**Foldable camera quadcopter**

**Who and why**
- Travellers and hobby film-makers who want steady aerial video from something that fits a shoulder bag.
- Sold by an online brand in the middle price range. Cost matters, but not above picture and flight time.
- 100,000 a year.

**Flight**
- Hover for 0.55 h on 93 W, from an 11.4 V battery that suits the brand's charger.
- Thrust of at least twice the take-off weight, to cope with wind.
- Hold position near the ground when satellites are lost.

**Picture**
- 4K video, recorded on a microSD card (11 x 15 x 1 mm) that the user can reach without tools.
- The view stays steady, anywhere from level to straight down, while the aircraft leans up to 25° any way.

**Size and mass**
- Under 900 g at take-off, the limit of its flight class.
- Folded, with propellers off: at most 225 x 120 x 85 mm.

**Use**
- Unfolding, changing the battery and replacing a propeller need no tools. A propeller must not fit where it would turn the wrong way.
- The open aircraft keeps its shape against the motors' reaction.
- The battery shows its charge by itself.
- Dry weather, 0 to 40 °C.

**Delivery and returns**
- It travels by parcel: the packed product survives 1 m drops.
- The battery passes the UN 38.3 transport tests.
- Broken propellers are the likeliest complaint, so buyers fit spares themselves.

**Maker**
- An electronics and small-appliance firm with toolmaking, plastics, rubber, casting, sheet metal, machining, extrusion, wire forming, finishing and board assembly in house or nearby, and the usual suppliers of motors, cells, optics and fasteners.

**Design reasoning**

**What the brief asks of the airframe**

I plan for 790 g, so the weight is 0.79 x 9.81 = 7.75 N and each rotor carries 1.94 N in hover. The energy is 93 W x 0.55 h = 51 Wh. Three 3.8 V, 4.5 Ah pouch cells give 51.3 Wh and weigh 3 x 76 = 228 g. They set the size of the body.

The hard conflict is between large propellers, which save power, and the folded box.

| Choice | Options | Decision |
|---|---|---|
| Propeller | 180 mm: at equal efficiency hover power rises by up to 216/180, to 112 W, which empties the pack in 0.46 h. 240 mm: discs on one side overlap, as their axes stand 226 mm apart | 216 mm, with 10 mm between neighbouring discs in plan |
| Folded arms | End to end: the pivots move to nose and tail, and the front discs go further ahead of the lens. Side by side: two more 11 mm beams make 128 mm of width | One above the other |
| Holding arms open | Friction: nothing drives the arm onto its stop. Catch: another control on each arm | Sprung cam |
| Steady picture | Two axes: the body's yaw shows in the video | Three motorised axes |

**Arms that pass over each other**

The front arms are 129.5 mm from pivot to motor, the rear arms 125 mm. Front arms fold back 108°, rear arms forward 129°. The front beam tops out at z 38.3 and the rear beam starts at z 39.5, which leaves 1.2 mm. The front beam steps down near its motor to pass under the rear hinge's ear, and the nose is scooped for the rear motors.

For most of its length each arm is a channel 11 mm wide with 1.5 mm walls, open below for wires and lamp. With 5 N at the motor and 115 mm of lever, the beam beside the front knuckle sees about 4.5 MPa. The 1.5 mm web that joins the knuckle's boss to its wall sees more and is to be tested. Glass-filled nylon is chosen for stiffness and knocks.

**A hinge that runs home**

A spring in the knuckle presses a sliding cam against one fixed under the hinge plate. At a stop it gives about 80 N. The flanks rise 0.03 mm a degree, or 1.72 mm a radian, so they hold 80 x 1.72 = 0.14 N·m before friction. The rotor's peak reaction is 0.075 N·m. Flat cam tops in mid-fold limit the extra spring travel to 0.6 mm in front and 0.9 mm at the rear.

**Rotors and propellers**

| Axis | Needed | Available |
|---|---|---|
| Rotor | about 0.03 N·m in hover (estimate) | 0.05 rated; 9.5 mN·m/A x 8 A = 0.076 peak |
| Yaw, roll, pitch of camera | 2.5 mN·m if 50 g hangs 5 mm off balance | 5 mN·m rated, 10 peak |

Thrust and torque rise together, so the 8 A limit allows about 0.076/0.03 = 2.5 times hover thrust. Each 3 mm motor shaft runs in two 683 bearings. Four rotors at 8 A draw 32 A, or 7.1 C from cells rated at 10 C.

Hubs lock into the motor caps by a push and a 30° twist against a spring. Drag drives each hub toward the blind end of its slots. Clockwise and counter-clockwise hubs have mirrored, stepped lugs, so the wrong one can't enter. Two dashes mark the clockwise ones.

**Camera under the nose**

The three axes meet in one point. The camera turns from 40° up to 125° down and rolls 35° each way. At 25° of lean it needs 25° up, 115° down and 25° of roll. Four hollow silicone dampers carry the assembly; about 40 Hz is expected, against 5,500/60 = 92 Hz from the rotors in hover.

**Battery and electronics**

The pack drops in from above onto eight blades. A sprung latch on each side hooks 0.95 mm under a ledge. The lid has a button and shows four charge lights, and 3 mm above the cells is left for swelling and filled with soft foam.

The driver board lies in the tail, the main board ahead of it. Thermal pads lead their heat into the belly plate, and a 25 mm blower moves air through. A downward camera and an ultrasonic ranger serve low flight.

**Pieces, materials and processes at 100,000 a year**

| Pieces | Material | Process, and what it asks |
|---|---|---|
| Frame, covers, legs | PC-ABS | Injection moulding; 0.6° draft on tall walls |
| Battery tray, lid | PC-ABS V0 | Injection moulding, then welding |
| Arms, hubs, blades | PA6-GF30 | Injection moulding; slides for the hubs |
| Nose strip, lamp lenses, light guide, button | PC | Injection moulding |
| Camera end cap, roll cap | PC-ABS | Injection moulding |
| Latches; card door; cable bushes | Acetal; TPU; TPE | Injection moulding |
| Dampers | Silicone | Rubber moulding; must strip off a core |
| Belly plate, gimbal arms, camera case, motor bases and caps | Aluminium A380 | Die casting; fits and small screw holes machined |
| Damper plate; shield cans | Aluminium 5052-H32; nickel silver | Stamping |
| Hinge plates, sliding cams | Stainless steel 420 | Metal injection moulding, hardened |
| Hinge pins, motor shafts | Stainless steel 420 | Headed, hardened, ground |
| Springs | Spring steel | Coiled |
| Pads, feet, seals; pitch motor's cover | Silicone, EPDM, foam; PC foil | Die cut |
| Circuit boards | FR4 | Placed and reflowed |

Cells, motor windings and magnets, bearings, gimbal motors, lens, sensors, blower, connectors and screws are bought. The maker has no metal injection moulding, so a supplier must be found.

**Wires through moving joints**

Three 1.3 mm phase wires run inside each arm and round the hinge's spring socket. A free bow in the body takes up the 13 mm that unwind as a front arm folds. The camera's harness of thirty 0.3 mm wires passes through the hollow gimbal motors and lies in grooves 4.8 mm wide and 0.85 mm deep.

**Assembly and service**

1. Build each arm with motor, lamp and hinge, then screw it to the frame.
2. Fit driver and main boards from below, and solder or plug their leads.
3. Hang the finished gimbal, then fit receiver, tail cover, nose cover and strip.
4. Fit the card door and close the belly with four screws.
5. Drop in the battery and twist on the propellers.

Removing the belly plate reaches the driver and main boards. A damaged blade is replaced with its hub.

**Check against the brief**

| Target | Verdict |
|---|---|
| 100,000 a year | Not shown: the processes suit it, but cavities and cycle times must be worked out, as for 800,000 blades |
| Middle price | Not costed; parts, tools and labour must be priced against the brand's limit |
| Under 900 g | Met: 790 g |
| Folded 225 x 120 x 85 mm, propellers off | Met: 203.2 x 105.6 x 73.2 mm |
| 0.55 h at 93 W, 11.4 V | Missed: 46.2/93 = 0.50 h, as a tenth of the charge is kept for landing; 51.3/93 = 0.55 h only by emptying the pack. The 93 W is to be measured; the charger's voltage and plug must be asked of the brand |
| Twice its weight in thrust | To be tested: 2.5 times by estimate; twice takes 0.06 N·m, above the rated 0.05, so the windings' heating must be worked out |
| Position near the ground | Sensors fitted; to be tested |
| 4K, microSD without tools | Met: 4K processor, 12 MP sensor for 8.3 MP frames; card about 3 mm inside a 20 x 10.5 mm opening, behind a pull-out door |
| Level to straight down at 25° of lean | Travel met on pitch and roll; steadiness to be tested |
| No tools; no wrong propeller | Met: arms, latches and hubs work by hand; a wrong hub's lugs reach 9.8 mm from the axis, the window there only 9.25 mm |
| Keeps its shape against motor reaction | Met for torque: 0.14 against 0.075 N·m at all four hinges; open at full thrust, which rocks the arms within their play |
| Charge shown on battery | Met: four lights |
| Dry, 0 to 40 °C | To be tested; vents are open |
| 1 m packed drops, UN 38.3 | To be tested; the carton isn't designed yet |

Trade-offs and open points:

- The spring holds a knuckle flat on its 8 mm collar up to 80 N x 4 mm = 0.32 N·m. Peak thrust makes 5 N x 129.5 mm = 0.65 N·m at a front arm, so the arm then rocks within its bearing play. This stays open: spring force times collar radius must slightly more than double before release.
- With propellers left on, the folded blades stand out and the width grows to about 170 mm.
- The belly clears the floor by only about 6 mm, so take-off needs flat ground.
- The camera has no transport lock. The carton must hold it, and a clip-on guard for the shoulder bag must be added.
- The blades' 0.5 mm trailing edges cost some efficiency.

**Charge to land on**

If hover used the whole charge, the aircraft would fall when the pack runs out. The flight controller therefore lands it by itself once a tenth of the charge, 5.1 Wh, is left; the pilot can still steer it clear. At 93 W that lasts 3.3 minutes, and coming down 120 m at 2 m/s takes one.

This leaves 46.2 Wh for hover, or 0.50 h, so the 0.55 h is missed. Before release, cells of the same size and weight must be found that hold 5.0 Ah and still give 32 A: 0.9 x 3 x 3.8 V x 5.0 Ah = 51.3 Wh. Larger ones don't fit, as the tub is full, and heavier ones would take hover past 93 W. The model still has the 4.5 Ah cells.

design.py (build123d, millimetres) builds the pieces and their assembly, and ends with product, the parts list, where each made piece names the folder of its shop programs. Its other words: bodies: what moves as one, the first standing still; joins: how the copies of a body hold; joints: a tree, each at 0 in the pose drawn; stops: copies that meet at the end of a range; followers: pushed along until they touch; springs: their two ends; cables: drawn only; order: each copy with the way it comes from, and how far; show: about six seconds of the product at work; yearly: how many are made in a year; spec: the ratings, loads, sizes and flows of such a product; drives: what moves each axis; tools: tool points with their payload; balances: it walks, flies, swims or balances. Part 1 of 3:

FILE: design.py
"""Folding camera quadcopter. x points to the nose, y to the left wing, z up from the floor."""
import functools
import math

from build123d import *


# ---- Moulding
DRAFT = 0.6  # degrees, tall walls
CAST_DRAFT = 3  # degrees, inside faces of die castings
SHUT_OFF = 3  # degrees, edges along which a mould's halves shut on each other
INSIDE_R = 0.6  # half a wall, where walls meet
WALL = 1.5  # frame and arms
SKIN = 1.25  # covers
SEAM_GAP = 0.3
PILOT = {1.7: 1.35, 2: 1.6}  # holes for the thread-forming screws
BOSS_D = 4.4

# ---- Body. Outlines are the left half, (x, y, corner radius), from the nose to the tail
NOSE_X, TAIL_X, HALF_WIDTH = 131, -70, 31.4
TOP_Z, TOP_SLOPE = 62.7, 1.8  # the back's height at x = 0, and its rise toward the nose in degrees
TOP_HALF, SHOULDER = 23.5, 4.7  # flat of the back, drop of its chamfer
RIM_Z = 17.5  # frame meets belly plate
SEAM_Z = 43  # frame meets battery
NOSE_SEAM_Z = 53.5  # frame meets nose cover
FLOOR_Z, DECK_Z, FLOOR = 29, 42, 1.2  # undersides of battery floor and tail deck
BAY_FRONT_X, BULKHEAD_X, LOBE_X = 80, 87, 105.3
CHEEK_IN, CHEEK_OUT, CHEEK_Z = 29, 34.6, 24.5  # hollow side walls of the gimbal bay
BATTERY_FRONT_X = 75
BATTERY_SEAM = [(-20.6, 40, 0), (-20.6, 28.3, 1.5), (-28.8, 22.5, 2.5)]
TAIL_END = [(-68.3, 25.5, 8), (TAIL_X, 12, 40)]
TAIL_RAKE = 3.2  # the tail leans forward so far toward the belly
HULL = [(BULKHEAD_X, HALF_WIDTH, 0), (-45, HALF_WIDTH, 2), (-46.5, 26.9, 1), *TAIL_END]
KEEL = [*HULL[:3], *((x + TAIL_RAKE, y, r) for x, y, r in TAIL_END)]
FRONT_EAR = [(84.8, 30.5, 0), (84, 48.3, 7), (64.2, 48.3, 8), (59.6, 30.5, 0)]
REAR_EAR = [(-23.2, 26, 0), (-23.2, 47.8, 8.5), (-42.4, 47.8, 8), (-48, 26, 0)]
FRONT_CAP = [(LOBE_X, 24, 0), (LOBE_X, CHEEK_OUT + 0.2, 0), (85, CHEEK_OUT + 0.2, 5), (84.1, 48.4, 7), (64.2, 48.4, 8), (59.4, 29.6, 0), (76, 29.6, 0), (76, 24, 0)]
FRONT_CAP_Z, REAR_CAP_Z = 42.5, 59.2
SCOOP = [(72, 60, 0), (72, 36.7, 0), (88, 27.5, 9), (101, 27.5, 7), (106.6, 39.6, 7), (126, 54, 0), (126, 60, 0)]  # room for the folded rear motor
# x, half width, top; then half width, drop and radius of the shoulder; then half width and radius of the crown
NOSE_ROWS = [(75, 31.4, 65.1, 31.1, 4.7, 3, 23.5, 4), (82, 31.4, 65.1, 31.1, 4.7, 3, 23.6, 4), (89, 33, 65.1, 32.6, 4.6, 3.6, 24, 6), (96, 37.2, 65, 36.5, 4.3, 5.5, 25.5, 12),
             (103, 40.6, 64.8, 39.7, 4, 7.2, 27.2, 17), (110, 41.7, 64.3, 40.7, 3.8, 7.6, 28, 19), (117, 41.3, 63.5, 40.3, 3.5, 7.3, 28, 19), (124, 40, 62.2, 39.1, 2.9, 6.3, 28, 19), (131.5, 37.7, 60.2, 37, 2, 4.8, 28, 19)]
LOBE_Z = {103: 44, 110: 43.8, 117: 44, 124: 44.5, 131.5: 45.4}  # underside of the nose at those rows
ARCH = [(CHEEK_IN, 15, 0), (CHEEK_IN - 0.3, 43, 2), (21, 52.3, 4)]  # (y, z) of the tunnel over the camera
STRIP = [(21, 53.7, 4), (26.6, 46.6, 2), (36.4, 46.6, 6), (36.4, 58.8, 6)]  # (y, z) of the black strip
STRIP_PEG_Y, STRIP_TAPE = 31, 0.06
NOSE_GATE, GATE_SCAR = (5, 0.9), 0.5  # the nose cover's gate lies behind the strip
HOOD = [(127.3, 24.3, 5), (100, 24.3, 0)]  # recess for the damper plate
HOOD_BACK_X, HOOD_FOOT_Z = 111.7, 49
LOBE_SEAM, LOBE_SEAM_R = [(150, 70, 0), (LOBE_X - 5, 70, 0), (LOBE_X - 5, CHEEK_OUT + 1.9, 0), (LOBE_X, CHEEK_OUT + 0.4, 0)], 2.5  # crosses the scoop's wall squarely
HUMP = [(-16.8, 17.8, 9), (-61.8, 17.8, 9)]
HUMP_HEIGHT = 3.4
NOSE_SCREW, TAIL_SCREW = (120, 36), (-62, 19)
BELLY_SCREWS, BELLY_SEATS = [(76, 27.2), (-58.2, 21.3)], (12.6, 16)
DOOR_X, DOOR_LENGTH, DOOR_TOP = 45, 20, 28  # card door in the right wall
TETHER, TETHER_T, ANCHOR = 12, 1.1, 23  # how far the door pulls out, its strap's thickness and its cross bar

# ---- Belly plate
BELLY_Z, BELLY_REAR_Z, BELLY_STEP_X, BELLY_WALL = 7.5, 10.5, -22, 1.3
FIN_PITCH, FIN_WIDTH, FIN_HEIGHT = 4.9, 1.5, 0.8
FEET, FOOT_SIZE, PAD, PAD_CORNER = [(64.5, 24.5), (-38, 25.5)], (14, 6), 1.5, 1
SONAR_X, SONAR_D, FLOW_X, FLOW_D = 34.5, 12.5, 10.5, 5
FAN_X, FAN_Z, FAN_SIZE, FAN_HEIGHT = -10.5, BELLY_REAR_Z + BELLY_WALL, 25, 5  # level with the rear floor, so that it blows straight under the driver board
FAN_RECESS_X = -5  # from here aft the floor is raised between the fins
AIR_SEAL_X, AIR_SEAL_SIZE = -21.6, (3, 54, 4)  # parts the fan's outlet from its inlet
HEAT_PADS, HEAT_PAD_SIZE = [(-30.5, 15), (-46.5, 15)], (13, 7, 2)
HOT_CHIPS, CHIP_HEIGHT, FET_HEIGHT, PAD_SQUEEZE = [(51.5, 11), (51.5, -11)], 0.9, 1.1, 0.4  # radio and image processor

# ---- Boards
MAIN_Z, MAIN_T, MAIN_SCREWS = 22, 1.2, [(66, 16.5), (-4, 22.5)]
MAIN_OUTLINE = [(78, 20, 1), (58, 20, 1), (58, 26, 1), (-8, 26, 1)]
DRIVER_Z, DRIVER_T, DRIVER_SCREW = 19.8, 1.6, (-17, 20.5)
DRIVER_OUTLINE = [(-13, 27, 1), (-43, 27, 1), (-46, 24.3, 1), (-62, 24.3, 3)]
CAN_SIZE, CAN_SHEET, CAN_RELIEF, CAN_VENTS = (27, 21, 2.8), 0.3, 0.4, [(-8, 1.5), (8, 1.5)]
CANS_ABOVE, CANS_BELOW = [(16, -11)], [(46, 11), (46, -11), (16, 0)]
SENSOR_T, SENSOR_OUTLINE = 0.8, [(44, 9, 1), (2, 9, 1)]
RECEIVER_X, RECEIVER_Z, RECEIVER_SCREW_Y = -47, 55.5, 14.8
BLADES_X, BLADE_PITCH, BLADE_COUNT, HEADER_HOLE = -18, 2.5, 8, 1.4  # battery connector: plus and minus in turn, then two data blades
BLADES_Y = [(k - (BLADE_COUNT - 1) / 2) * BLADE_PITCH for k in range(BLADE_COUNT)]
PACK_VOLTS, PEAK_AMPS = 11.4, 32
# Where the leads end, on the left, but for the feed, which lies on the right. The driver board has through holes, soldered from below; the main board's sockets all face the open belly
FRONT_PHASE_PADS, REAR_PHASE_PADS = ([(x + 4 * n, y) for n in (-1, 0, 1)] for (x, _), y in zip(HEAT_PADS, (24.6, 22)))
REAR_LAMP_PAD, FEED_PADS, SIGNAL_PAD = (-38.5, 24.6), [(-14.8, -12.5), (-14.8, -15)], (-14.6, 14.2)
FEED_PLUG, SIGNAL_PLUG, RECEIVER_PLUG, FAN_PLUG, LAMP_PLUG, ANTENNA_PLUG, GIMBAL_PLUG_X = (7, -21), (6, 15), (8, 21.6), (17.5, 15), (26.5, 18), (73.5, 16), 68
SOCKET_HEIGHT, SENSOR_PAD_X, LAMP_PAD_X = 4.3, -2, -18.3
TAB_PADS = [(-6.5, y) for y in (19.5, 14.6, 9.7, -9.7, -14.6, -19.5)]  # on the battery board; the pack's leads leave between them
PACK_PADS, DATA_PADS = [(-6.8, 2.7), (-6.8, -2.7)], [(-8, 6.3), (-8, -6.3)]

# ---- Battery
TUB = [(74, 25.4, 3), (-24, 25.4, 3)]
TUB_Z, TUB_WALL = FLOOR_Z + FLOOR + 0.2, 1.1
CELL_SIZE, CELL_X = (85, 47.4, 7.7), 29.5
CELLS_TOP, SWELL = TUB_Z + TUB_WALL + 3 * CELL_SIZE[2], 3  # 13% of the stack, filled with soft foam
CELL_PAD_X, CELL_PAD_SIZE = 28, (77, 45, 4)  # insulates the board and presses it against the lid's posts
PACK_BOARD_Z, PACK_POSTS, STUD_D = CELLS_TOP + SWELL, [(21, 11.5), (61, 11.5)], 1.8
PACK_OUTLINE = [(66, 15, 2), (17, 15, 1), (17, 22.3, 2), (-10, 22.3, 1)]
RECEPTACLE_NOSE, RECEPTACLE_SCREW_Y, RECEPTACLE_BOSS, RECEPTACLE_EAR = (6.4, 20.4), 13.8, 5.6, 1.2
BUTTON_X, BUTTON_SIZE, BUTTON_TRAVEL = 53.3, (19, 8), 0.9
LIGHTS_X, LIGHT_D = [18 + 6 * k for k in range(4)], 2.3
LATCH_X, LATCH_LENGTH, LATCH_HEIGHT, LATCH_FACE, LATCH_TRAVEL = 25.5, 16, 6, 32.8, 1.6
LATCH_BACK, LATCH_Z, LEDGE_Y, LEDGE_Z, HOOK_PLAY = 27, 44.3, 28.7, 41, 0.5
SKID_X, SKID_Y, SKID_TOP = (7.3, 10), 25.6, LATCH_Z + LATCH_HEIGHT + 1.6  # the latch's skids run between the tray's flange and the lid's rails
LATCH_SPRING = dict(wire=0.35, outer=3.6, active_coils=4, free_length=7.6, fitted_length=5.6)

# ---- Arms: pivot, height of the knuckle's underside, angle from the nose, length, fold and its sense, motor seat over the knuckle's underside, turn and thickness of the hinge plate
FRONT = dict(pivot=(71.5, 39), z=20.3, angle=72, length=129.5, fold=108, sense=1, seat=21.5, plate_turn=0, plate=2)
REAR = dict(pivot=(-32.5, 38), z=39.5, angle=130, length=125, fold=129, sense=-1, seat=7.2, plate_turn=-16, plate=1.6)
FRONT["screws"], FRONT["cap_screw"] = (8, -11), (2.5, 4.7)  # on the hinge plate
REAR["screws"], REAR["cap_screw"] = (3.4, -15.6), (-3.9, 3.8)
DOWEL, DOWEL_D, DOWEL_LENGTH = (8, -8.5), 2.2, 3  # two pegs under the rear plate take its torque into the frame
KNUCKLE_R, KNUCKLE_H, EAR, PLAY = 9, 16, 2.5, 0.3
BEAM_HALF, POD_R, POD_BORE_R = 5.5, 12.6, 11.2
# along the arm, inner and outer half width, underside, top
FRONT_BEAM = [(5, 5.5, 5.5, 1, 15.95), (14, 5.5, 5.5, 1, 15.95), (17, 5.5, 5.5, 1, 18), (86, 5.5, 5.5, 1, 18), (89.5, 6.8, 5.5, 1, 15.4), (101, 6.8, 5.5, 1, 15.4), (105, 5.5, 5.5, 1, 15.4), (121, 5.5, 5.5, 1, 15.4)]
REAR_BEAM = [(5, 5.5, 5.5, 0, 15.95), (14, 5.5, 5.5, 0, 15.95), (17, 5.5, 5.5, 0, 17.8), (83, 5.5, 5.5, 0, 17.8), (87, 5.8, 5.8, 3.5, 17.6), (100, 6, 6, 3.5, 16.8), (106, 6.5, 6.5, 3.5, 16.3), (111, 7.5, 7.5, 3.5, 15.8), (117, 9.5, 9.5, 3.5, 15.2)]
FRONT_POD_Z, REAR_POD_Z, POD_RIM = 10.7, 3.5, 3.5
LENS_HALF, LENS_T, LAMP_X, LAMP_SIZE = 4.45, 1, 58, (40, 5, 0.8)
DASH_X = 102  # marks the arms that take clockwise propellers
LEG_BACK, LEG_SCREW, LEG_PAD_SIZE, LEG_PAD_X = 15, (0.8, 8.6), (11.5, 6), -8.2
# Hinge cartridge. Cams, keys, spigot and collar are packed with lithium grease (friction 0.1).
# The spring presses with 83 N at a stop and up to 113 N about half fold, where the cams ride on their flats; their helical flanks run the arm home with 0.08 N m or more.
# It takes 0.2 N m to leave a stop, nearly three times the rotor's peak reaction; a hand folds the arm with 2.2 N at the motor.
# The spring holds the knuckle flat on the pin's collar up to 0.33 N m, against 0.19 N m in hover.
PIN_D, PIN_END_D, PIN_TIGHT, PIN_Z, PIN_HOLE = 3.47, 3, 0.015, (-2.7, 17.8), 3.65
COLLAR_D, COLLAR_T, COLLAR_TOP = 8, 1.1, -0.2
KNUCKLE_BORE, SLEEVE_D, SLEEVE_TOP = 3.5, 5.2, 4.2  # reamed
PLATE_R, SPIGOT_D, SPIGOT_H, KNUCKLE_ROOF = 7.5, 14.6, 2.1, 3.6
SOCKET_D, CAM_R, CAM_BODY, CAM_KEYS, CAM_KEY_W, CAM_KEY_R = 8.4, 3.5, 1.5, 4, 1.7, 4.95
CAM_RISE, CAM_FLAT, CAM_HEIGHT = 0.03, 17, 1.65  # mm a degree; degrees of flat each side of a peak
HINGE_SPRING = dict(wire=1.4, outer=8.2, active_coils=3.75, free_length=13.5, fitted_length=11)

# ---- Motor, from its seat
BELL_R, BELL_Z, CAP_Z, CAP_TOP, CAP_T = 12, 3.9, 14, 17.9, 1.2
STATOR_R, STATOR_Z, STATOR_H, TEETH, POLES = 10, 5.2, 7, 12, 14
BASE_R, BASE_T, TUBE_R, TUBE_TOP, MOTOR_SCREW_R = 10.5, 3, 4.6, 13, 7.5
BEARING, BEARING_Z, BEARING_SEAT = (3, 7, 3), (0, 10), 6.99  # 683
SHAFT_D, CAP_BORE, SHAFT_Z, SHAFT_TOP, CLIP_D, CLIP_T = 3, 2.99, -1.7, 26.5, 2.3, 0.6
SHAFT_COLLAR_D, SHAFT_COLLAR_T = 4.68, 0.9  # carries the thrust, and the spring's end coil grips it
SHIM = (3.05, 4.5, 0.3)  # keeps clip and cap off the bearings' outer rings
HOOKS, HOOK_HALF, TWIST = (90, 210, 330), 12.5, 30  # bayonet, degrees
SLOT_IN, SLOT_MID, SLOT_STEP, SLOT_OUT = 6.3, 8.3, 9.25, 10.1  # the entry windows are stepped, so the other hand's lugs land on the cap
PROP_SPRING = dict(wire=0.5, outer=5.6, active_coils=3, free_length=7.2, fitted_length=4.8)

# ---- Propeller, from the motor's seat
HUB_LENGTH, HUB_WIDTH, HUB_Z, HUB_TOP, FORK_Z, FORK_GAP = 28, 9, 19.9, 27.9, 21.8, 3.3
BLADE_PIVOT, BLADE_PITCH_MM, ROOT_R, HUB_ANGLE, BLADE_FOLD, CAMBER = 9, 84, 4, 38.5, 105, 0.035
TRAILING_EDGE, BLADE_TAIL, BLADE_WALL = 0.5, 0.7, 0.9
WAVE_WASHER, WAVE_WASHER_Z = (3.2, 6, 0.5), 1.3  # presses the blade's root with 4 N: 3 N mm of friction, against 1 N mm of its weight
# radius, leading edge, trailing edge, thickness, share of the full pitch angle
BLADE_ROWS = [(9.5, -3.7, 3.7, 2.9, 0), (12.5, -4, 3.8, 2.9, 0), (15.5, -4.8, 3.9, 2.8, 0.05), (19, -5.8, 5.1, 2.6, 0.35), (23, -6.7, 8.1, 2.4, 0.65), (27, -7.6, 10.7, 2.25, 0.85), (32, -8.6, 12.4, 2.1, 0.95),
              (38, -9.3, 13.5, 2, 1), (45, -9.1, 13.3, 1.85, 1), (54, -8.6, 12.4, 1.7, 1), (64, -7.9, 11.3, 1.55, 1), (75, -7.2, 9.8, 1.45, 1), (86, -6.4, 8.2, 1.35, 1), (97, -5.6, 6.8, 1.25, 1), (109, -4.9, 5.8, 1.15, 1)]
BLADE_TIP = [(0, -20, 0), (86.5, -20, 0), (108, 1, 3.5), (108, 6.3, 2), (95, 20, 0), (0, 20, 0)]
RIVET_D, RIVET_GRIP, RIVET_HEAD, RIVET_TAIL, RIVET_Z = 3, 6.2, 4.8, 4.5, 26.6
HUB_DASH_X, HUB_DASH = 4, (3, 0.7)  # two dashes mark the clockwise hubs

# ---- Gimbal, about the point where its axes meet
GIMBAL = (116.5, 0, 24.8)
CAMERA_R, CAMERA_Y, LENS_Y, LENS_R, LENS_REACH = 11, (-8, 14), 3.5, 8, 14.3
VENT_PITCH, VENT_COUNT = 2.9, 6
GM_R, GM_CASE, GM_LENGTH, GM_SCREW_R, GM_BORE = 9.5, 5.5, 7.7, 6, 3  # gimbal motor
GM_SCREWS = (30, 150, 270)
CUP_FLOOR, CUP_R = 1.8, 9.75
YAW_CUPS, ROLL_CUP = (5, 3.8), 2.7  # depths
ROLL_STOP, LUG_ANGLE, LUG_ARC = 37, 45, 15  # degrees: roll at which the stop's lugs meet, where they meet above the left side, and their length
LUG_R, LUG_HEIGHT = (10.1, 11.6), 0.9
ROLL_FACE, YAW_FACE = -17, 20.7  # output faces of the roll and yaw motors
DAMPER_PLATE_Z, DAMPER_PLATE_T = GIMBAL[2] + YAW_FACE + GM_LENGTH, 1.5
FRONT_DAMPER, REAR_DAMPER = (119, 18.5), (96, 37.5)  # (x, y) and (x, z)
DAMPER_GAP, DAMPER_NECK, DAMPER_D, DAMPER_BORE = 3.6, 5, 7, 3.5
CABLE_HOLE, CABLE_WAY, CABLE_GROOVE, FOIL = 4, 4.8, 0.85, 0.3  # the harness has 30 wires of 0.3: two layers of 15 in a groove, 1.9 across in a shaft
BUSH_BORE, MODULE_HALF = 2.6, 6.8
GIMBAL_BOARD_OUTLINE, GIMBAL_BOARD_T = [(107, 20, 1), (88, 20, 1)], 0.8
HOOD_Z = DAMPER_PLATE_Z + DAMPER_PLATE_T + DAMPER_GAP


# ---------------------------------------------------------------- Outlines and drafted solids
def tan(degrees):
    return math.tan(math.radians(degrees))


def polar(r, degrees):
    return r * math.cos(math.radians(degrees)), r * math.sin(math.radians(degrees))


def both(half):
    """The whole outline from its left half."""
    return [*half, *((x, -y, r) for x, y, r in reversed(half))]


def side(points, s):
    """The outline on the left (1) or the right (-1)."""
    return [(x, s * y, r) for x, y, r in points]


def pairs(*places):
    return [(x, s * y) for x, y in places for s in (1, -1)]


def rect(x0, x1, y0, y1, r=0):
    return [(x0, y0, r), (x1, y0, r), (x1, y1, r), (x0, y1, r)]


def centred(x, y, size, r=0):
    return rect(x - size[0] / 2, x + size[0] / 2, y - size[1] / 2, y + size[1] / 2, r)


def outline(points, inset=0.0):
    """A closed wire through (x, y, corner radius), moved inward by inset."""
    if sum(a[0] * b[1] - b[0] * a[1] for a, b in zip(points, points[1:] + points[:1])) < 0:
        points = points[::-1]
    n, at, corners = len(points), [Vector(x, y) for x, y, _ in points], []
    for k, (_, _, r) in enumerate(points):
        a, b = (at[k] - at[k - 1]).normalized(), (at[(k + 1) % n] - at[k]).normalized()
        turn = math.atan2(a.cross(b).Z, a.dot(b))
        place = at[k] + Vector(-a.Y - b.Y, a.X + b.X) * (inset / (1 + a.dot(b)))
        radius = max(r - math.copysign(1, turn) * inset, 0.2) if r else 0
        corners.append((place, a, b, abs(turn), radius * math.tan(abs(turn) / 2)))
    share = [min(1, ((c[0] - d[0]).length - 0.03) / (c[4] + d[4] + 1e-9)) for c, d in zip(corners, corners[1:] + corners[:1])]
    edges, ends = [], []
    for k, (place, a, b, turn, reach) in enumerate(corners):
        reach *= min(share[k], share[k - 1])
        ends.append((place - a * reach, place + b * reach, reach and place + (b - a).normalized() * reach * math.tan(turn / 4)))
    for (start, end, middle), following in zip(ends, ends[1:] + ends[:1]):
        if isinstance(middle, Vector):
            edges.append(Edge.make_three_point_arc(start, middle, end))
        edges.append(Edge.make_line(end, following[0]))
    return Wire(edges)


def layers(points, *levels, at=Plane.XY, ruled=True):
    """A solid through the outline at each (height, inset)."""
    return Solid.make_loft([at.offset(z) * outline(points, inset) for z, inset in levels], ruled)


def prism(points, z0, z1, draft=DRAFT, inset=0.0, at=Plane.XY):
    """The outline at z0, drawn to z1 with its walls leaning in by draft (out, if negative)."""
    if not draft:
        return Solid.extrude(at.offset(z0) * Face(outline(points, inset)), at.z_dir * (z1 - z0))
    return layers(points, (z0, inset), (z1, inset + abs(z1 - z0) * tan(draft)), at=at)


def peg(d, z0, z1, place=(0, 0), draft=DRAFT, at=Plane.XY):
    """A boss or hole of diameter d at z0 that tapers toward z1."""
    base = Plane(at.from_local_coords((*place, z0)), at.x_dir, at.z_dir * math.copysign(1, z1 - z0))
    height = abs(z1 - z0)
    return Solid.make_cone(d / 2, d / 2 - height * tan(draft), height, base) if draft else Solid.make_cylinder(d / 2, height, base)


def turned(profile, at=Plane.XY):
    """A solid of revolution from (radius, height) or (radius, height, corner radius)."""
    face = Plane.XZ * Face(outline([(*p, 0)[:3] for p in profile]))
    return at.location * Solid.revolve(face, 360, Axis.Z)


def sector(r0, r1, a0, a1, z0, z1):
    face = Plane.XZ * Face(outline(rect(r0, r1, z0, z1)))
    return Solid.revolve(face, a1 - a0, Axis.Z).rotate(Axis.Z, a0)


def block(x0, x1, y0, y1, z0, z1):
    return Solid.make_box(abs(x1 - x0), abs(y1 - y0), abs(z1 - z0), Plane((min(x0, x1), min(y0, y1), min(z0, z1))))


def rounded(shape, mouth, r=INSIDE_R, where=lambda at: True):
    """The shape with its sharp edges rounded, but for the rim of its lowest (0) or highest (-1) face."""
    solid, normals = shape.solid(), {}
    for face in solid.faces():
        for edge in face.edges():
            normals.setdefault(edge, []).append(face.normal_at(edge @ 0.5))
    rim = solid.faces().sort_by(Axis.Z)[mouth].edges()
    return solid.fillet(r, [edge for edge, ways in normals.items() if ways[0].get_angle(ways[-1]) > 25 and edge not in rim and where(edge @ 0.5)])


def twin(shape):
    """The shape and its mirror image on the other side of the aircraft."""
    return [shape, shape.mirror(Plane.XZ)]


def cut(*shapes):
    add(list(shapes), mode=Mode.SUBTRACT)


ALONG_X = Plane.YZ  # outlines in (y, z)
ALONG_Y = Plane((0, 0, 0), (0, 0, 1), (0, 1, 0))  # outlines in (z, x)
BACK = Plane((0, 0, TOP_Z), (1, 0, tan(TOP_SLOPE)), (-tan(TOP_SLOPE), 0, 1))  # the sloping top of battery and tail


def back_z(x):
    return TOP_Z + x * tan(TOP_SLOPE)


def plate_z(arm):
    return arm["z"] + KNUCKLE_H + PLAY


def on_plate(arm, x, y):
    """Where a point of the left hinge plate lies in the aircraft."""
    p = Vector(x, y).rotate(Axis.Z, arm["plate_turn"])
    return arm["pivot"][0] + p.X, arm["pivot"][1] + p.Y


def plate_screws(arm):
    x, y = arm["screws"]
    return [on_plate(arm, x, y), on_plate(arm, -x, y)]


# ---------------------------------------------------------------- Body
@functools.cache
def nose_loft(wall=0.0, under=False):
    """The nose above its seam, or below it; with wall, the room inside."""
    sections = []
    for x, half, top, shoulder, drop, r_shoulder, crown, r_crown in NOSE_ROWS:
        if not under:
            points = [(half + 23.5 * tan(DRAFT), NOSE_SEAM_Z - 23.5, 0), (half, NOSE_SEAM_Z, 8), (shoulder, top - drop, r_shoulder), (crown, top, r_crown)]
        elif x in LOBE_Z:
            points = [(half + 0.3, NOSE_SEAM_Z + 4, 0), (half - 0.6, LOBE_Z[x] + 2.8, 6), (half - 8, LOBE_Z[x], 9)]
        else:
            continue
        sections.append(ALONG_X.offset(x) * outline([*points, *((-y, z, r) for y, z, r in reversed(points))], wall))
    return Solid.make_loft(sections)


def scoop(wall=0.0):
    """Room for the folded rear motor; its upper edge rolls over into the back."""
    upright = layers(SCOOP, (30, 0.25 - wall), (61 - wall, -0.1 - wall))
    return upright + layers(SCOOP, *((z - wall, -wall - out) for z, out in ((61, 0.1), (62.3, 0.3), (63.5, 0.9), (64.5, 1.9), (65.3, 3.3), (66.2, 5.6))), ruled=False)


def arch(wall=0.0):
    points = [*ARCH, *((-y, z, r) for y, z, r in reversed(ARCH))]
    return prism(points, LOBE_X - 5 * (not wall), NOSE_X + 5, 0, -wall, ALONG_X)


def lobe_side(grow=0.0):
    """The frame's side of the seam behind the nose lobes; the seam's corner is round, so that it is no notch in the cover."""
    lobes = prism(both(LOBE_SEAM), plate_z(FRONT), NOSE_SEAM_Z, SHUT_OFF, -grow)
    return lobes.fillet(LOBE_SEAM_R, lobes.edges().group_by(Axis.Z)[-1])


def hood_side():
    """What lies ahead of the hood's rear edge."""
    return prism(rect(HOOD_BACK_X, 140, -40, 40), HOOD_FOOT_Z, 62, SHUT_OFF)


def swing_room(arm, grow=0.0):
    """What the left arm sweeps above its lower ear; the flat side is the open stop, which meets the beam's lower edge."""
    (px, py), a, s = arm["pivot"], arm["angle"], arm["sense"]
    rows, floor = (FRONT_BEAM, FLOOR_Z + FLOOR) if arm is FRONT else (REAR_BEAM, DECK_Z + FLOOR)
    edge = Vector(px, py) + Vector(*polar(BEAM_HALF + 0.02 - (rows[0][3] + PLAY) * tan(SHUT_OFF), a - 90 * s))
    far, end = edge + Vector(*polar(40, a)), px - s * 11.6
    wall_y = HALF_WIDTH - 0.3
    sweep = [(end, wall_y, 0), (px, wall_y, 0), (edge.X, edge.Y, 0), (far.X, far.Y, 0), (end, far.Y, 0)]
    z0, z1 = arm["z"] - PLAY - grow, plate_z(arm) + 12
    slot = [(px - 5.5, 25.5, 0.5), (px + 1, 25.5, 0.5), (px + 1, 29.3, 0), (px + 3.3, 29.3, 0.3), (px + 3.3, py - 5, 0.5), (px - 5.5, py - 5, 0.5)] if s > 0 else rect(px - 4.6, px + 2.4, 26.2, py - 5, 0.5)  # for the wires
    swept = prism(sweep, z0, z1, -SHUT_OFF, -grow) & prism(rect(px - 50, px + 50, wall_y, 90), z0, z1, -DRAFT, -grow)
    wires = layers(slot, (z0, (floor - z0) * (tan(SHUT_OFF) - tan(DRAFT)) - grow), *((z, (z0 - z) * tan(DRAFT) - grow) for z in (floor, z1)))
    return swept + peg(2 * (KNUCKLE_R + PLAY + grow), z0, z1, (px, py), -DRAFT) + wires


def hull_inset(z):
    return (SEAM_Z - z) * tan(DRAFT)


TAIL_Z = plate_z(REAR)  # frame meets tail cover
BATTERY_PLAN = both([(BATTERY_FRONT_X, 40, 0), *BATTERY_SEAM])
TAIL_PLAN = [*BATTERY_SEAM, *side(BATTERY_SEAM[::-1], -1), (-80, -40, 0), (-80, 40, 0)]
TAIL_ROOM = both([(-30.6, 25.2, 1), (-46.5, 25.4, 1), (-66.4, 24.3, 6.5), (TAIL_X + 2, 12, 40)])
BAY = [(BAY_FRONT_X + WALL, HALF_WIDTH, 2.6), (*KEEL[1][:2], 2.6), *KEEL[2:]]  # outsides of the electronics bay's walls
TAIL_BAY = [(-28.6, 22.4, 2.5), (-15.8, HALF_WIDTH, 2.6), *BAY[1:]]
BULKHEAD_CORE = [(83, 14.4, 0.8), (85.5, 16.5, 0.8), (85.5, 29.6, 0.8), (83, 29.6, 0.8)]
FRONT_EAR_CORE = [(78.6, 30.9, 0.5), (83.4, 30.9, 0.5), (83.4, 35.2, 0.5), (81.8, 35.2, 0.5)]
REAR_EAR_CORE = [(-46, 27.2, 0.8), (-38.6, 27.2, 0.6), (-38.6, 29.7, 0.6), (-45.5, 29.7, 0.8)]
FLEX_WINDOW = rect(77.2, 79.3, -9, 9, 0.5)
PLUG_WINDOW = centred(BLADES_X, 0, (7, 22), 0.5)
REAR_WIRE_WINDOW = rect(-37, -31, 25, 29.2, 0.5)
RECEIVER_WINDOW = rect(-40, -34, -5, 5, 1)
DOOR_Y = hull_inset(22) - HALF_WIDTH


def under_ledge(grow=0.0):
    """The way of the steel that forms the ledge's underside, through floor and wall."""
    top, wall = LEDGE_Z + 10 * grow, HALF_WIDTH - WALL
    return prism(rect(LATCH_X - 8, LATCH_X + 8, LEDGE_Y - 0.3, wall), top, RIM_Z - 0.1, -SHUT_OFF, -grow) & prism(rect(0, 2 * LATCH_X, 0, wall), top, RIM_Z - 0.1, -0.5, -grow)


def door_plan(y0, y1, play=0.0):
    """The card door's ends are bevelled, so that it can't be pushed in."""
    ends = [(DOOR_LENGTH / 2 - play - 0.5 * (y - DOOR_Y), y) for y in (y0, y1)]
    return [*((DOOR_X + u, y, 0) for u, y in ends), *((DOOR_X - u, y, 0) for u, y in ends[::-1])]


@functools.cache
def make_frame():
    front_top, floor_top, deck_top = plate_z(FRONT), FLOOR_Z + FLOOR, DECK_Z + FLOOR
    guides = [rib for x in (-12, 8, 44, 56) for rib in twin(prism(rect(x - 0.55, x + 0.55, TUB[0][1] + 0.1, 31), floor_top - 0.1, 41.5))]  # for the battery
    guides += [prism(rect(x0, x0 + 1.3, -20, 20), floor_top - 0.1, 41) for x0 in (TUB[0][0] + 0.15, TUB[1][0] - 1.45)]
    with BuildPart() as frame:
        # Hull, ears and cheeks, all widening upward
        add(Solid.make_loft([Plane.XY.offset(z) * outline(both(half), hull_inset(z)) for z, half in ((RIM_Z, KEEL), (TAIL_Z, HULL))], True))
        cut(prism(both([(100, 40, 0), *BATTERY_SEAM]), SEAM_Z, 70, -DRAFT, -SEAM_GAP), prism(rect(59.2, 100, -40, 40), front_top, 50, -DRAFT) - guides)
        add(twin(prism(FRONT_EAR, front_top, RIM_Z)) + twin(prism(REAR_EAR, TAIL_Z, REAR["z"] - PLAY - EAR)))
        add(twin(prism(rect(82, LOBE_X + 1.3, CHEEK_IN, CHEEK_OUT), front_top, CHEEK_Z)))
        add(twin(prism(rect(BULKHEAD_X - 1, LOBE_X + 1, CHEEK_IN, CHEEK_IN + FLOOR), front_top, 41)))
        # Nose lobes, joined by the arch and the hood over the damper plate
        ahead = (prism(rect(LOBE_X - 3, NOSE_X, -50, 50), NOSE_SEAM_Z, 40) & lobe_side()) - twin(prism(SCOOP, NOSE_SEAM_Z + 1, 39, -DRAFT))
        hollow = prism(rect(LOBE_X - 2, NOSE_X - WALL, -50, 50), NOSE_SEAM_Z + 1, 40) - twin(prism(SCOOP, NOSE_SEAM_Z + 2, 39, -DRAFT, -SKIN))
        lobes = nose_loft(under=True) & ahead
        lobe_room = rounded((nose_loft(SKIN, True) & hollow) - arch(SKIN), -1, where=lambda at: abs(at.Y) < CHEEK_IN and at.Z < 47 and LOBE_X + 5 < at.X < NOSE_X - 5)
        nose = lobes - (lobe_room - [peg(5.8, 40, 50.5, p) for p in pairs(NOSE_SCREW)])
        add(twin((prism(rect(LOBE_X - 1, LOBE_X + 3, CHEEK_IN, CHEEK_OUT), 45, front_top, 0.2) & lobe_side()) - lobe_side(-1.3)))
        add(nose - arch())
        add((prism(both(HOOD), HOOD_FOOT_Z, HOOD_Z + FLOOR, 1, -SKIN) & hood_side()) - arch())
        cut(rounded(prism(both(HOOD), 45, HOOD_Z, 1, -0.1), 0))
        cut(*(peg(DAMPER_NECK, 50, 60, p, 0) for p in pairs(FRONT_DAMPER)))
        for p in pairs(NOSE_SCREW):
            cut(peg(4.2, 42, 49.2, p), peg(2.2, 48, 52, p, 0))
        cut(*(peg(1.6, NOSE_X + 1, NOSE_X - 3, (s * STRIP_PEG_Y, NOSE_SEAM_Z), 0, ALONG_X) for s in (1, -1)))
        # Battery well, tail compartment and electronics bay
        well = prism(both(HULL), floor_top, 60, -DRAFT, WALL + hull_inset(floor_top)) & prism(both([(BAY_FRONT_X + 1.4, 40, 0), *BATTERY_SEAM]), floor_top, 60, -DRAFT, -0.15)
        bay = prism(both(BAY), FLOOR_Z, RIM_Z - 1, -DRAFT, WALL + hull_inset(FLOOR_Z))
        tail_bay = prism(both(TAIL_BAY), DECK_Z, FLOOR_Z - 1, -DRAFT, WALL + hull_inset(FLOOR_Z) + 0.16)
        cut(rounded(well - guides, -1, where=lambda at: at.Z < floor_top + 0.1 or abs(at.Y) > HALF_WIDTH - WALL - 0.2), rounded(prism(TAIL_ROOM, TAIL_Z + 1, deck_top, 0.9), -1))
        cut(rounded(bay, 0), rounded(tail_bay, 0))
        # Recess behind the roll motor, and the channels that core the bulkhead and the cheeks
        cut(prism(both([(90, 18, 0), (82.9, 12, 2)]), RIM_Z - 1, 40, 0.5, -0.1))
        channel = [(LOBE_X, CHEEK_IN + FLOOR + 0.1, 0.8), (LOBE_X, CHEEK_OUT - SKIN, 0.8), (BAY_FRONT_X + 2.7, CHEEK_OUT - SKIN, 1), (BAY_FRONT_X + 2.7, 13.7, 0.8), (BULKHEAD_X - SKIN, 16.2, 0.8), (BULKHEAD_X - SKIN, CHEEK_IN + FLOOR + 0.1, 1)]
        cut(*twin(rounded(prism(channel, front_top + 0.01, CHEEK_Z + FLOOR), -1)), *twin(rounded(prism(BULKHEAD_CORE, CHEEK_Z + FLOOR + 1, RIM_Z + WALL), -1)), *twin(prism(FRONT_EAR_CORE, front_top + 0.01, RIM_Z + WALL)))
        cut(*twin(prism(REAR_EAR_CORE, TAIL_Z + 0.1, deck_top)), *(peg(DOWEL_D + 0.15, TAIL_Z + 0.1, z, p, 0.5) for s, z in ((-1, 38.2), (1, deck_top)) for p in pairs(on_plate(REAR, s * DOWEL[0], DOWEL[1]))))
        cut(*twin(prism([(REAR_DAMPER[1] - DAMPER_NECK / 2, REAR_DAMPER[0] + s * (DAMPER_NECK / 2 - 0.02), DAMPER_NECK / 2 - 0.05) for s in (-1, 1)] + [(42, REAR_DAMPER[0] + s * (DAMPER_NECK / 2 + 0.1), 0) for s in (1, -1)], CHEEK_IN - 1, CHEEK_IN + 2, 0, at=ALONG_Y)))
        # Ribs under the floor and ledges for the battery
        add([prism(rect(x - 0.45, x + 0.45, -30.2, 30.2), FLOOR_Z + 0.1, FLOOR_Z - 0.8, 3) for x in range(0, 61, 10) if x not in (20, 30)])
        add([prism(rect(-10, 74, y - 0.45, y + 0.45), FLOOR_Z + 0.1, FLOOR_Z - 0.7, 3) for y in (-15, -5, 5, 15)])
        add(twin(block(LATCH_X - 7.9, LATCH_X + 7.9, LEDGE_Y, 30.5, LEDGE_Z, SEAM_Z)))
        # Bosses
        ups = [(p, floor_top, front_top, 1.7) for p in pairs(*plate_screws(FRONT))] + [(p, deck_top, TAIL_Z, 1.7) for p in pairs(*plate_screws(REAR))]
        ups += [(p, deck_top, 57.2, 2) for p in pairs(TAIL_SCREW)] + [(p, deck_top, RECEIVER_Z, 1.7) for p in pairs((RECEIVER_X, RECEIVER_SCREW_Y))]
        downs = [(p, FLOOR_Z, MAIN_Z + MAIN_T, 1.7) for p in pairs(*MAIN_SCREWS)] + [(p, FLOOR_Z, DRIVER_Z + DRIVER_T, 1.7) for p in pairs(DRIVER_SCREW)]
        downs += [(p, FLOOR_Z, RIM_Z, 2) for p in pairs(BELLY_SCREWS[0])] + [(p, DECK_Z, DRIVER_Z + DRIVER_T, 2) for p in pairs(BELLY_SCREWS[1])]
        (fx, fy), (rx, ry), (hx, hy), (cx, cy) = *BELLY_SCREWS, plate_screws(REAR)[0], plate_screws(FRONT)[0]
        webs = [(rect(fx - 1.5, fx + 1.5, fy, HALF_WIDTH - 1), FLOOR_Z + 0.3, RIM_Z), (rect(rx - 1.7, rx + 1.7, ry, ry + 4), DECK_Z + 0.3, DRIVER_Z + DRIVER_T), (rect(hx, hx + 3.4, hy - 1.4, hy + 1.4), deck_top - 0.3, TAIL_Z)]
        webs += [(rect(cx - 1, cx + 2.6, cy - 1, cy + 2.4), floor_top - 0.3, front_top)]
        add([web for plan, root, end in webs for web in twin(prism(plan, root, end))])  # tie the bosses to the walls
        add([peg(BOSS_D - (d < 2) * 0.4, end, root + math.copysign(0.3, root - end), p, -DRAFT) for p, root, end, d in ups + downs])
        add(twin(prism(rect(REAR["pivot"][0] + 2, REAR["pivot"][0] + 6, 27.7, HALF_WIDTH - 1), DECK_Z + 0.3, REAR["z"] - PLAY - FLOOR)))  # backs the rear knuckle's pocket
        cut(*twin(swing_room(FRONT)), *twin(swing_room(REAR)))
        cut(*(peg(PILOT[d], end, end + math.copysign(min(7, abs(root - end) + (1.4 if end > root else 0.3)), root - end), p, 0.5) for p, root, end, d in ups + downs))
        cut(*(peg(d, arm["z"] - deep, arm["z"], p, 0) for d, deep in ((PIN_HOLE, 4), (COLLAR_D + 0.04, COLLAR_T - COLLAR_TOP)) for arm in (FRONT, REAR) for p in pairs(arm["pivot"])))
        # Windows in floor and deck, notch for the card door
        cut(*(prism(w, FLOOR_Z - 1, floor_top + 0.01, 0) for w in (FLEX_WINDOW, PLUG_WINDOW)), *twin(under_ledge()))
        cut(*(prism(w, DECK_Z - 0.1, deck_top + 0.01, 0) for w in (REAR_WIRE_WINDOW, side(REAR_WIRE_WINDOW, -1), RECEIVER_WINDOW)))
        cut(prism(door_plan(-33, -29), RIM_Z - 0.1, DOOR_TOP, 1))
    return frame.part


def ear_cap(points, z0, z1, roof):
    """A cover's ear, and the room under it for the hinge plate."""
    cap = prism(points, z0, z1, 1)
    outer = [e for e in cap.edges().group_by(Axis.Z)[-1] if e.center().Y > 30.5 and abs(e.center().X - LOBE_X) > 0.5]
    return cap.fillet(0.9, outer), rounded(prism(points, z0 - 1, z1 - roof, 1, 1.1), 0)


def countersink(place, top, depth=4):
    """Seat of an ISO 10642 M2 head, 0.1 below the face."""
    return Pos(*place, top) * turned([(0, 1), (2.3, 1), (2.3, -0.05), (1.1, -1.25), (1.1, -depth), (0, -depth)])


def between_ears():
    """The nose cover is open here, under the roof of its ears."""
    return prism(rect(40, LOBE_X + 1, -30.9, 30.9), FRONT_CAP_Z - SKIN, 30, -SHUT_OFF)


@functools.cache
def make_nose_cover():
    x0, skirt = BATTERY_FRONT_X + SEAM_GAP, plate_z(FRONT)
    cap, cap_room = ear_cap(FRONT_CAP, skirt, FRONT_CAP_Z, SKIN)
    with BuildPart() as cover:
        add((nose_loft() & prism(rect(x0 - 0.1, NOSE_X + 0.12, -50, 50), FRONT_CAP_Z - SKIN, 70)) - twin(scoop()))
        add(twin(cap))
        cut(lobe_side(0.02))
        cut(rounded((nose_loft(SKIN) & prism(rect(x0 + SKIN, NOSE_X - SKIN, -50, 50), 35, 70)) - twin(scoop(SKIN)), 0))
        cut(*twin(cap_room), between_ears(), block(LOBE_X - 2, LOBE_X + 1, -33.5, 33.5, 30, FRONT_CAP_Z - SKIN))
        # Screw bosses
        for p in pairs(NOSE_SCREW):
            add(peg(4.2, 50.5, 66, p, -DRAFT) & nose_loft(SKIN / 2))
            cut(peg(PILOT[2], 50.5, 56, p, 0.5))
        for p in pairs(on_plate(FRONT, *FRONT["cap_screw"])):
            add(peg(4.8, skirt + FRONT["plate"], FRONT_CAP_Z - 0.6, p, -1))
            cut(countersink(p, FRONT_CAP_Z, 5))
        cut(*(peg(1.6, NOSE_X + 1, NOSE_X - 3, (s * STRIP_PEG_Y, NOSE_SEAM_Z), 0, ALONG_X) for s in (1, -1)))
    return cover.part


def gate_relief():
    """Room in the strip's back for the scar of the nose cover's gate."""
    return prism(centred(0, NOSE_SEAM_Z, (NOSE_GATE[0] + 2, 2 * NOSE_GATE[1] + 1.4), 0.5), NOSE_X, NOSE_X + GATE_SCAR, 5, at=ALONG_X)


def make_nose_strip():
    with BuildPart() as strip:
        add(prism([*STRIP, *((-y, z, r) for y, z, r in reversed(STRIP))], NOSE_X + STRIP_TAPE, NOSE_X + GATE_SCAR + 1.05, 4, at=ALONG_X))
        cut(gate_relief())
        add([peg(1.5, NOSE_X + 0.2, NOSE_X - 2, (s * STRIP_PEG_Y, NOSE_SEAM_Z), 1, ALONG_X) for s in (1, -1)])
    return strip.part


def hump(wall=0.0):
    mound = layers(both(HUMP), (-0.2 - 2 * wall, wall - 0.4 * wall), (HUMP_HEIGHT - wall, 2 + 0.8 * wall), at=BACK)
    return mound.fillet(2.6 - wall, mound.faces().sort_by(Axis.Z)[-1].edges())


def tail_skin(wall=0.0):
    plan = both([(-10, 27.3, 0), (-46, 27, 30), *TAIL_END])
    skin = layers(plan, (-9, wall - 0.35), (-2.3 - 0.5 * wall, wall + 0.05), (-wall, 3.8 + 0.3 * wall), at=BACK)
    rings = [e for e in skin.edges() if abs(BACK.to_local_coords(e.position_at(0)).Z - BACK.to_local_coords(e.position_at(1)).Z) < 0.01 and BACK.to_local_coords(e.center()).Z > -8 and e.center().X < -12]
    return skin if wall else skin.fillet(2.5, rings)

@functools.cache
def make_tail_cover():
    cap, cap_room = ear_cap([(x, y if y > 30 else 24, r) for x, y, r in REAR_EAR], TAIL_Z, REAR_CAP_Z, REAR_CAP_Z - TAIL_Z - REAR["plate"])
    with BuildPart() as cover:
        add([tail_skin(), hump(), *twin(cap)])
        add(prism(TAIL_PLAN, TAIL_Z, 70, DRAFT, SEAM_GAP) + [block(-60, -22, s * 39, s * 50, TAIL_Z, 70) for s in (1, -1)], mode=Mode.INTERSECT)
        cut(rounded((tail_skin(SKIN) + hump(SKIN)) & prism(TAIL_PLAN, 50, 70, DRAFT, SEAM_GAP + SKIN), 0))
        cut(*twin(cap_room & block(-60, 0, 29.5, 50, 50, 70)), *twin(prism([(-43.5, 22, 0), (-30, 22, 0), (-29.8, 23.5, 0), (-24.6, 27.1, 0), (-24.6, 31, 0), (-43.5, 31, 0)], TAIL_Z - 0.1, TAIL_Z + REAR["plate"] + 0.01, 1)))
        for p in pairs(TAIL_SCREW):
            add(peg(6.2, 57.2, 60.2, p, -1) & tail_skin(0.5))
            cut(peg(4.2, 58.3, 66, p, -1), peg(2.2, 56, 59, p, 0), peg(BOSS_D + 0.5, 55, 57.2, p))
        cut(*(countersink(p, REAR_CAP_Z) for p in pairs(on_plate(REAR, *REAR["cap_screw"]))))
    return cover.part


def make_card_door():
    """Soft plug over the card socket; a barb at each end catches behind the wall. Pulled out, it hangs on a strap whose cross bar is longer than the opening."""
    y = DOOR_Y
    with BuildPart() as door:
        add(prism(door_plan(y, y + WALL + 0.3, 0.05), RIM_Z, DOOR_TOP - 0.1, 1))
        barb = [(DOOR_LENGTH / 2 - 0.9, y + WALL - 0.05), (DOOR_LENGTH / 2 - 0.35, y + WALL + 0.15), (DOOR_LENGTH / 2 - 1.1, y + WALL + 1.15)]
        add(prism([*((DOOR_X + u, v, 0) for u, v in barb), *((DOOR_X - u, v, 0) for u, v in barb[::-1])], RIM_Z, MAIN_Z - 0.5, 1))
        bar = hull_inset(FLOOR_Z) + WALL - (FLOOR_Z - RIM_Z) * tan(DRAFT) - HALF_WIDTH + TETHER
        add([prism(plan, RIM_Z, RIM_Z + TETHER_T, 1) for plan in (rect(DOOR_X - 1.3, DOOR_X + 1.3, y + WALL + 0.9, bar + 1), rect(DOOR_X - ANCHOR / 2, DOOR_X + ANCHOR / 2, bar, bar + 1.6, 0.6))])
        cut(prism(rect(DOOR_X - 4, DOOR_X + 4, y - 1, y + 1.5), RIM_Z - 0.1, RIM_Z + 1.7, 1))  # nail notch
        cut(prism(rect(DOOR_X - 4.2, DOOR_X + 4.2, y + 0.75, y + 1.85, 0.3), RIM_Z - 0.1, RIM_Z + 3.2, 1))  # pocket behind its lip
    return door.part


BELLY_PLAN = both([(BAY_FRONT_X + 1, HALF_WIDTH, 3), *KEEL[1:]])
PAD_SEATS = [(*p, z + PAD_SQUEEZE - HEAT_PAD_SIZE[2]) for places, z in ((pairs(*HEAT_PADS), DRIVER_Z - FET_HEIGHT), (HOT_CHIPS, MAIN_Z - CAN_SIZE[2])) for p in places]
GRILLE = [(x0, x1, k * FIN_PITCH) for x0, x1 in ((71.5, 74), (-62.2, -59.4)) for k in range(-3, 4)]


@functools.cache
def belly_room(wall):
    """The tray's outside, or with wall its inside: deep under the main board, shallower under the driver board."""
    edge = hull_inset(RIM_Z)
    rim = [(RIM_Z + 1, edge + wall - 0.2)] if wall else [(RIM_Z, edge), (RIM_Z - 1, edge + 0.03)]  # an upright land takes the gate
    rear = layers(BELLY_PLAN, *rim, (BELLY_REAR_Z + wall, edge + wall + 1.3))
    deep = both([(BAY_FRONT_X + 1, HALF_WIDTH, 3), (BELLY_STEP_X - 3.4, HALF_WIDTH, 1.5)])
    front = layers(deep, (BELLY_REAR_Z + wall + 0.5, edge + wall + 1.45), (BELLY_Z + wall, edge + wall + 2.6))
    return rear + front


@functools.cache
def make_belly_plate():
    with BuildPart() as belly:
        add(belly_room(0))
        add([prism(centred(*p, (FOOT_SIZE[0] + 1.7, FOOT_SIZE[1] + 1.7), 1.8), PAD - 0.5, 12, -4) & prism(BELLY_PLAN, RIM_Z, 0, 0, 1.6) for p in pairs(*FEET)])
        # Cooling fins and the sensor panel
        fins = [(x0, x1, (k + 0.5) * FIN_PITCH, z) for k in range(-4, 4) for x0, x1, z in ((BELLY_STEP_X + 1, 75.5, BELLY_Z), (-63, BELLY_STEP_X - 1, BELLY_REAR_Z))]
        fins += [(BELLY_STEP_X + 1, 55, s * k * FIN_PITCH, BELLY_Z) for k in (4.5, 5.5) for s in (1, -1)]
        add([prism(rect(x0, x1, y - FIN_WIDTH / 2, y + FIN_WIDTH / 2, 0.6), z + 0.1, z - FIN_HEIGHT, 10) for x0, x1, y, z in fins])
        add(prism(rect(5, 43.5, -8.4, 8.4, 1), BELLY_Z + 0.1, BELLY_Z - 1.2, 10))
        cut(belly_room(BELLY_WALL))
        cut(*(prism(centred(*p, (FOOT_SIZE[0] - 5.4, FOOT_SIZE[1] - 2.4), 1), PAD + 1.4, 13, -CAST_DRAFT) for p in pairs(*FEET)))
        cut(*(prism(centred(*p, FOOT_SIZE, 1), PAD, 0, -5, -0.05) for p in pairs(*FEET)))
        # The fan's plinth, cored between the fins, and the partition each side of the fan
        add(prism(rect(BELLY_STEP_X - 3, FAN_RECESS_X + BELLY_WALL, -FAN_SIZE / 2 - 1.4, FAN_SIZE / 2 + 1.4, 1), FAN_Z, BELLY_Z + 1, -CAST_DRAFT) & belly_room(0.4))
        cut(*(prism(rect(BELLY_STEP_X - 3.5, FAN_RECESS_X, k * FIN_PITCH - 1.65, k * FIN_PITCH + 1.65, 0.6), BELLY_Z - 0.05, BELLY_REAR_Z, CAST_DRAFT) for k in range(-2, 3)))
        add(twin(prism(rect(AIR_SEAL_X - 0.7, AIR_SEAL_X + 0.7, FAN_SIZE / 2 + 0.55, HALF_WIDTH), FAN_Z + FAN_HEIGHT, BELLY_Z + 1, -CAST_DRAFT) & belly_room(0.4)))
        # Screw tubes, sensor collars, seats of the thermal pads and fences for the fan
        tubes = [(p, floor, seat, top) for place, floor, seat, top in zip(BELLY_SCREWS, (BELLY_Z, BELLY_REAR_Z), BELLY_SEATS, (RIM_Z, DRIVER_Z)) for p in pairs(place)]
        add([peg(6.4, min(seat + 1.4, RIM_Z - 0.1), floor + 0.6, p, -CAST_DRAFT) & belly_room(0.4) for p, floor, seat, top in tubes] + [peg(4.7, top, seat, p, -CAST_DRAFT) for p, floor, seat, top in tubes])
        cut(*(peg(4.1, seat, 2, p, -2.5) for p, floor, seat, top in tubes), *(peg(2.5, top + 0.1, seat - 0.1, p, -2) for p, floor, seat, top in tubes))
        add([peg(d + 3, BELLY_Z + 4, BELLY_Z + 1, (x, 0), -CAST_DRAFT) for x, d in ((SONAR_X, SONAR_D), (FLOW_X, FLOW_D))])
        cut(*(peg(d, BELLY_Z - 1.3, 13, (x, 0), -CAST_DRAFT) for x, d in ((SONAR_X, SONAR_D), (FLOW_X, FLOW_D))))
        add([prism(centred(x, y, HEAT_PAD_SIZE, 1), z, (BELLY_Z if x > BELLY_STEP_X else BELLY_REAR_Z) + 1, -CAST_DRAFT) for x, y, z in PAD_SEATS])
        add(twin(prism(rect(AIR_SEAL_X, FAN_RECESS_X, FAN_SIZE / 2 + 0.1, FAN_SIZE / 2 + 1.4), FAN_Z - 0.1, FAN_Z + 1.8, CAST_DRAFT)))
        cut(*(prism(rect(x0, x1, y - 1.45, y + 1.45, 0.8), 5, 13, -CAST_DRAFT, 0.25) for x0, x1, y in GRILLE))
    return belly.part


def make_pad(size, thickness):
    with BuildPart() as pad:
        with BuildSketch():
            RectangleRounded(size[0], size[1], PAD_CORNER)
        extrude(amount=thickness)
    return pad.part


def make_foot():
    return make_pad(FOOT_SIZE, PAD)


def make_leg_pad():
    return make_pad(LEG_PAD_SIZE, PAD)


def make_thermal_pad():
    return make_pad(HEAT_PAD_SIZE, HEAT_PAD_SIZE[2])


def make_air_seal():
    return make_pad(AIR_SEAL_SIZE, AIR_SEAL_SIZE[2])


def make_cell_pad():
    return make_pad(CELL_PAD_SIZE, CELL_PAD_SIZE[2])


# ---------------------------------------------------------------- Battery
def pack_skin(wall=0.0):
    sections = []
    for x in (-40, 80):
        top = back_z(x)
        points = [(HALF_WIDTH + 3 * tan(DRAFT), SEAM_Z - 3, 0), (HALF_WIDTH - 0.2, top - SHOULDER, 3), (TOP_HALF, top, 4)]
        sections.append(ALONG_X.offset(x) * outline([*points, *((-y, z, r) for y, z, r in reversed(points))], wall))
    return Solid.make_loft(sections, True)


def latch_notch(s):
    return prism(rect(LATCH_X - LATCH_LENGTH / 2, LATCH_X + LATCH_LENGTH / 2, s * 29, s * 50), LATCH_Z + LATCH_HEIGHT + 0.15, SEAM_Z - 1, -SHUT_OFF, -0.1)


@functools.cache
def make_battery_lid():
    with BuildPart() as lid:
        add((pack_skin() + hump()) & prism(BATTERY_PLAN, SEAM_Z, 70))
        cut(rounded((pack_skin(SKIN) + hump(SKIN)) & prism(BATTERY_PLAN, SEAM_Z - 1, 70, DRAFT, SKIN), 0))
        cut(latch_notch(1), latch_notch(-1))
        cut(prism(centred(BUTTON_X, 0, BUTTON_SIZE, 1.6), 60, 67, 0), *(peg(LIGHT_D, 60, 67, (x, 0), 0) for x in LIGHTS_X))
        for x, y in pairs(*PACK_POSTS):  # posts for the board, with pegs that end inside its holes
            add([peg(3, KEY_Z, back_z(x) - 0.6, (x, y), -1), peg(STUD_D, KEY_Z + 0.1, PACK_BOARD_Z + 0.1, (x, y), 8)])
        for x in (LATCH_X - sum(SKID_X) / 2, LATCH_X + sum(SKID_X) / 2):  # rails over the latches' skids
            add(twin(prism(rect(x - 0.45, x + 0.45, SKID_Y - 1, HALF_WIDTH), SKID_TOP + 0.1, 66, -0.5) & pack_skin(SKIN / 2)))
    return lid.part


FLANGE = both([(BATTERY_FRONT_X, HALF_WIDTH, 0), (BATTERY_SEAM[0][0], HALF_WIDTH, 0), *BATTERY_SEAM[1:]])
HOOK_SLOT = rect(LATCH_X - 7.25, LATCH_X + 7.25, TUB[0][1] - 0.05, 29.8)


@functools.cache
def make_battery_tray():
    """A tub for the cells, with a flange that is welded into the lid's rim."""
    tub = rounded(prism(both(TUB), SEAM_Z, TUB_Z), -1, INSIDE_R + TUB_WALL)
    cove = rounded(tub + block(-40, 80, -40, 40, SEAM_Z, SEAM_Z + 1), -1, where=lambda at: abs(at.Y) < HALF_WIDTH and TAIL_X / 2 < at.X < BATTERY_FRONT_X)
    with BuildPart() as tray:
        add([tub, cove & prism(FLANGE, SEAM_Z, SEAM_Z - 1, DRAFT, SKIN + 0.03)])
        add(prism(FLANGE, SEAM_Z, LATCH_Z - 0.1, DRAFT, SKIN + 0.03))
        add(twin(block(LATCH_X - LATCH_LENGTH / 2 - 0.1, LATCH_X + LATCH_LENGTH / 2 + 0.1, 29, HALF_WIDTH - 0.05, SEAM_Z, LATCH_Z - 0.1)))
        add(twin(prism(rect(LATCH_X - SKID_X[0] + 0.15, LATCH_X + SKID_X[0] - 0.15, TUB[0][1] - TUB_WALL, TUB[0][1]), SEAM_Z, LATCH_Z + 6.5)))  # spring seats, between the latches' skids
        cut(rounded(prism(both([(TUB[0][0] - 0.2, TUB[0][1], 2), (-19, TUB[0][1], 2), (TUB[1][0], 21.5, 2)]), SEAM_Z + 1.3, TUB_Z + TUB_WALL, DRAFT, TUB_WALL), -1))
        cut(*twin(prism(HOOK_SLOT, SEAM_Z - 1, 46, 0)), prism(centred(BLADES_X, 0, RECEPTACLE_NOSE, 0.5), TUB_Z - 1, TUB_Z + 3, 0, -0.05))
        for p in pairs((BLADES_X, RECEPTACLE_SCREW_Y)):
            add(peg(4, TUB_Z + TUB_WALL + RECEPTACLE_BOSS, TUB_Z + TUB_WALL - 0.3, p, -DRAFT))
            cut(peg(PILOT[1.7], TUB_Z + TUB_WALL + RECEPTACLE_BOSS, TUB_Z + TUB_WALL, p, 0.5))
    return tray.part


def make_latch():
    """Left latch as it sits; the right one is the same piece turned round."""
    z0, z1, lid, barb = LATCH_Z, LATCH_Z + LATCH_HEIGHT, HALF_WIDTH - SKIN - 0.1, LEDGE_Z - HOOK_PLAY
    with BuildPart() as latch:
        add(prism(rect(z0, SKID_TOP, -SKID_X[1], SKID_X[1], 0.5), LATCH_BACK, lid, 0.5, at=ALONG_Y))
        add([prism(rect(z0, SKID_TOP, s * SKID_X[0], s * SKID_X[1], 0.5), LATCH_BACK, SKID_Y, 0.5, at=ALONG_Y) for s in (1, -1)])
        add(layers(rect(z0, z1, -LATCH_LENGTH / 2, LATCH_LENGTH / 2, 1.6), (lid - 0.1, 0), (LATCH_FACE - 0.7, 0.05), (LATCH_FACE, 0.7), at=ALONG_Y))
        hook = [(LATCH_BACK, z0 + 0.1, 0), (LEDGE_Y - 0.15, z0 + 0.1, 0), (LEDGE_Y - 0.15, barb, 0), (LEDGE_Y + 0.95, barb, 0), (LEDGE_Y + 0.95, barb - 0.5, 0), (LEDGE_Y - 0.6, barb - 3.5, 0), (LATCH_BACK, barb - 3.5, 0)]
        add(prism(hook, -7, 7, 0, at=ALONG_X))
        cut(peg(LATCH_SPRING["outer"] + 0.4, LATCH_BACK - 0.1, TUB[0][1] + LATCH_SPRING["fitted_length"], (z0 + LATCH_HEIGHT / 2, 0), at=ALONG_Y))
        cut(*(prism(rect(z0 + 1.3, z1 - 1.3, s * 3.2, s * 6.7, 0.6), LATCH_BACK - 0.1, LATCH_FACE - 1.5, 1, at=ALONG_Y) for s in (1, -1)))
    return latch.part


KEY_W, KEY_H, KEY_BODY, KEY_BUTTON = 6, 4.6, 3.1, 3.5  # a 5 mm switch, held 0.4 into its 1.3 of travel
KEY_Z = PACK_BOARD_Z + 1


def make_power_button():
    """In the plane of the battery's back."""
    size, seat = (BUTTON_SIZE[0] - 0.4, BUTTON_SIZE[1] - 0.4), KEY_Z + KEY_H - back_z(BUTTON_X) + 0.04
    with BuildPart() as button:
        add(prism(centred(0, 0, size, 1.4), -SKIN - 0.02, 0.15, 2))
        add([prism(rect(s * 6, s * 11, -3, 3, 0.5), -SKIN - 0.02, -SKIN - 1.25, 2) for s in (1, -1)])  # keep it in
        cut(peg(KEY_BUTTON + 1, -SKIN - 0.1, seat, draft=5))
    return button.part
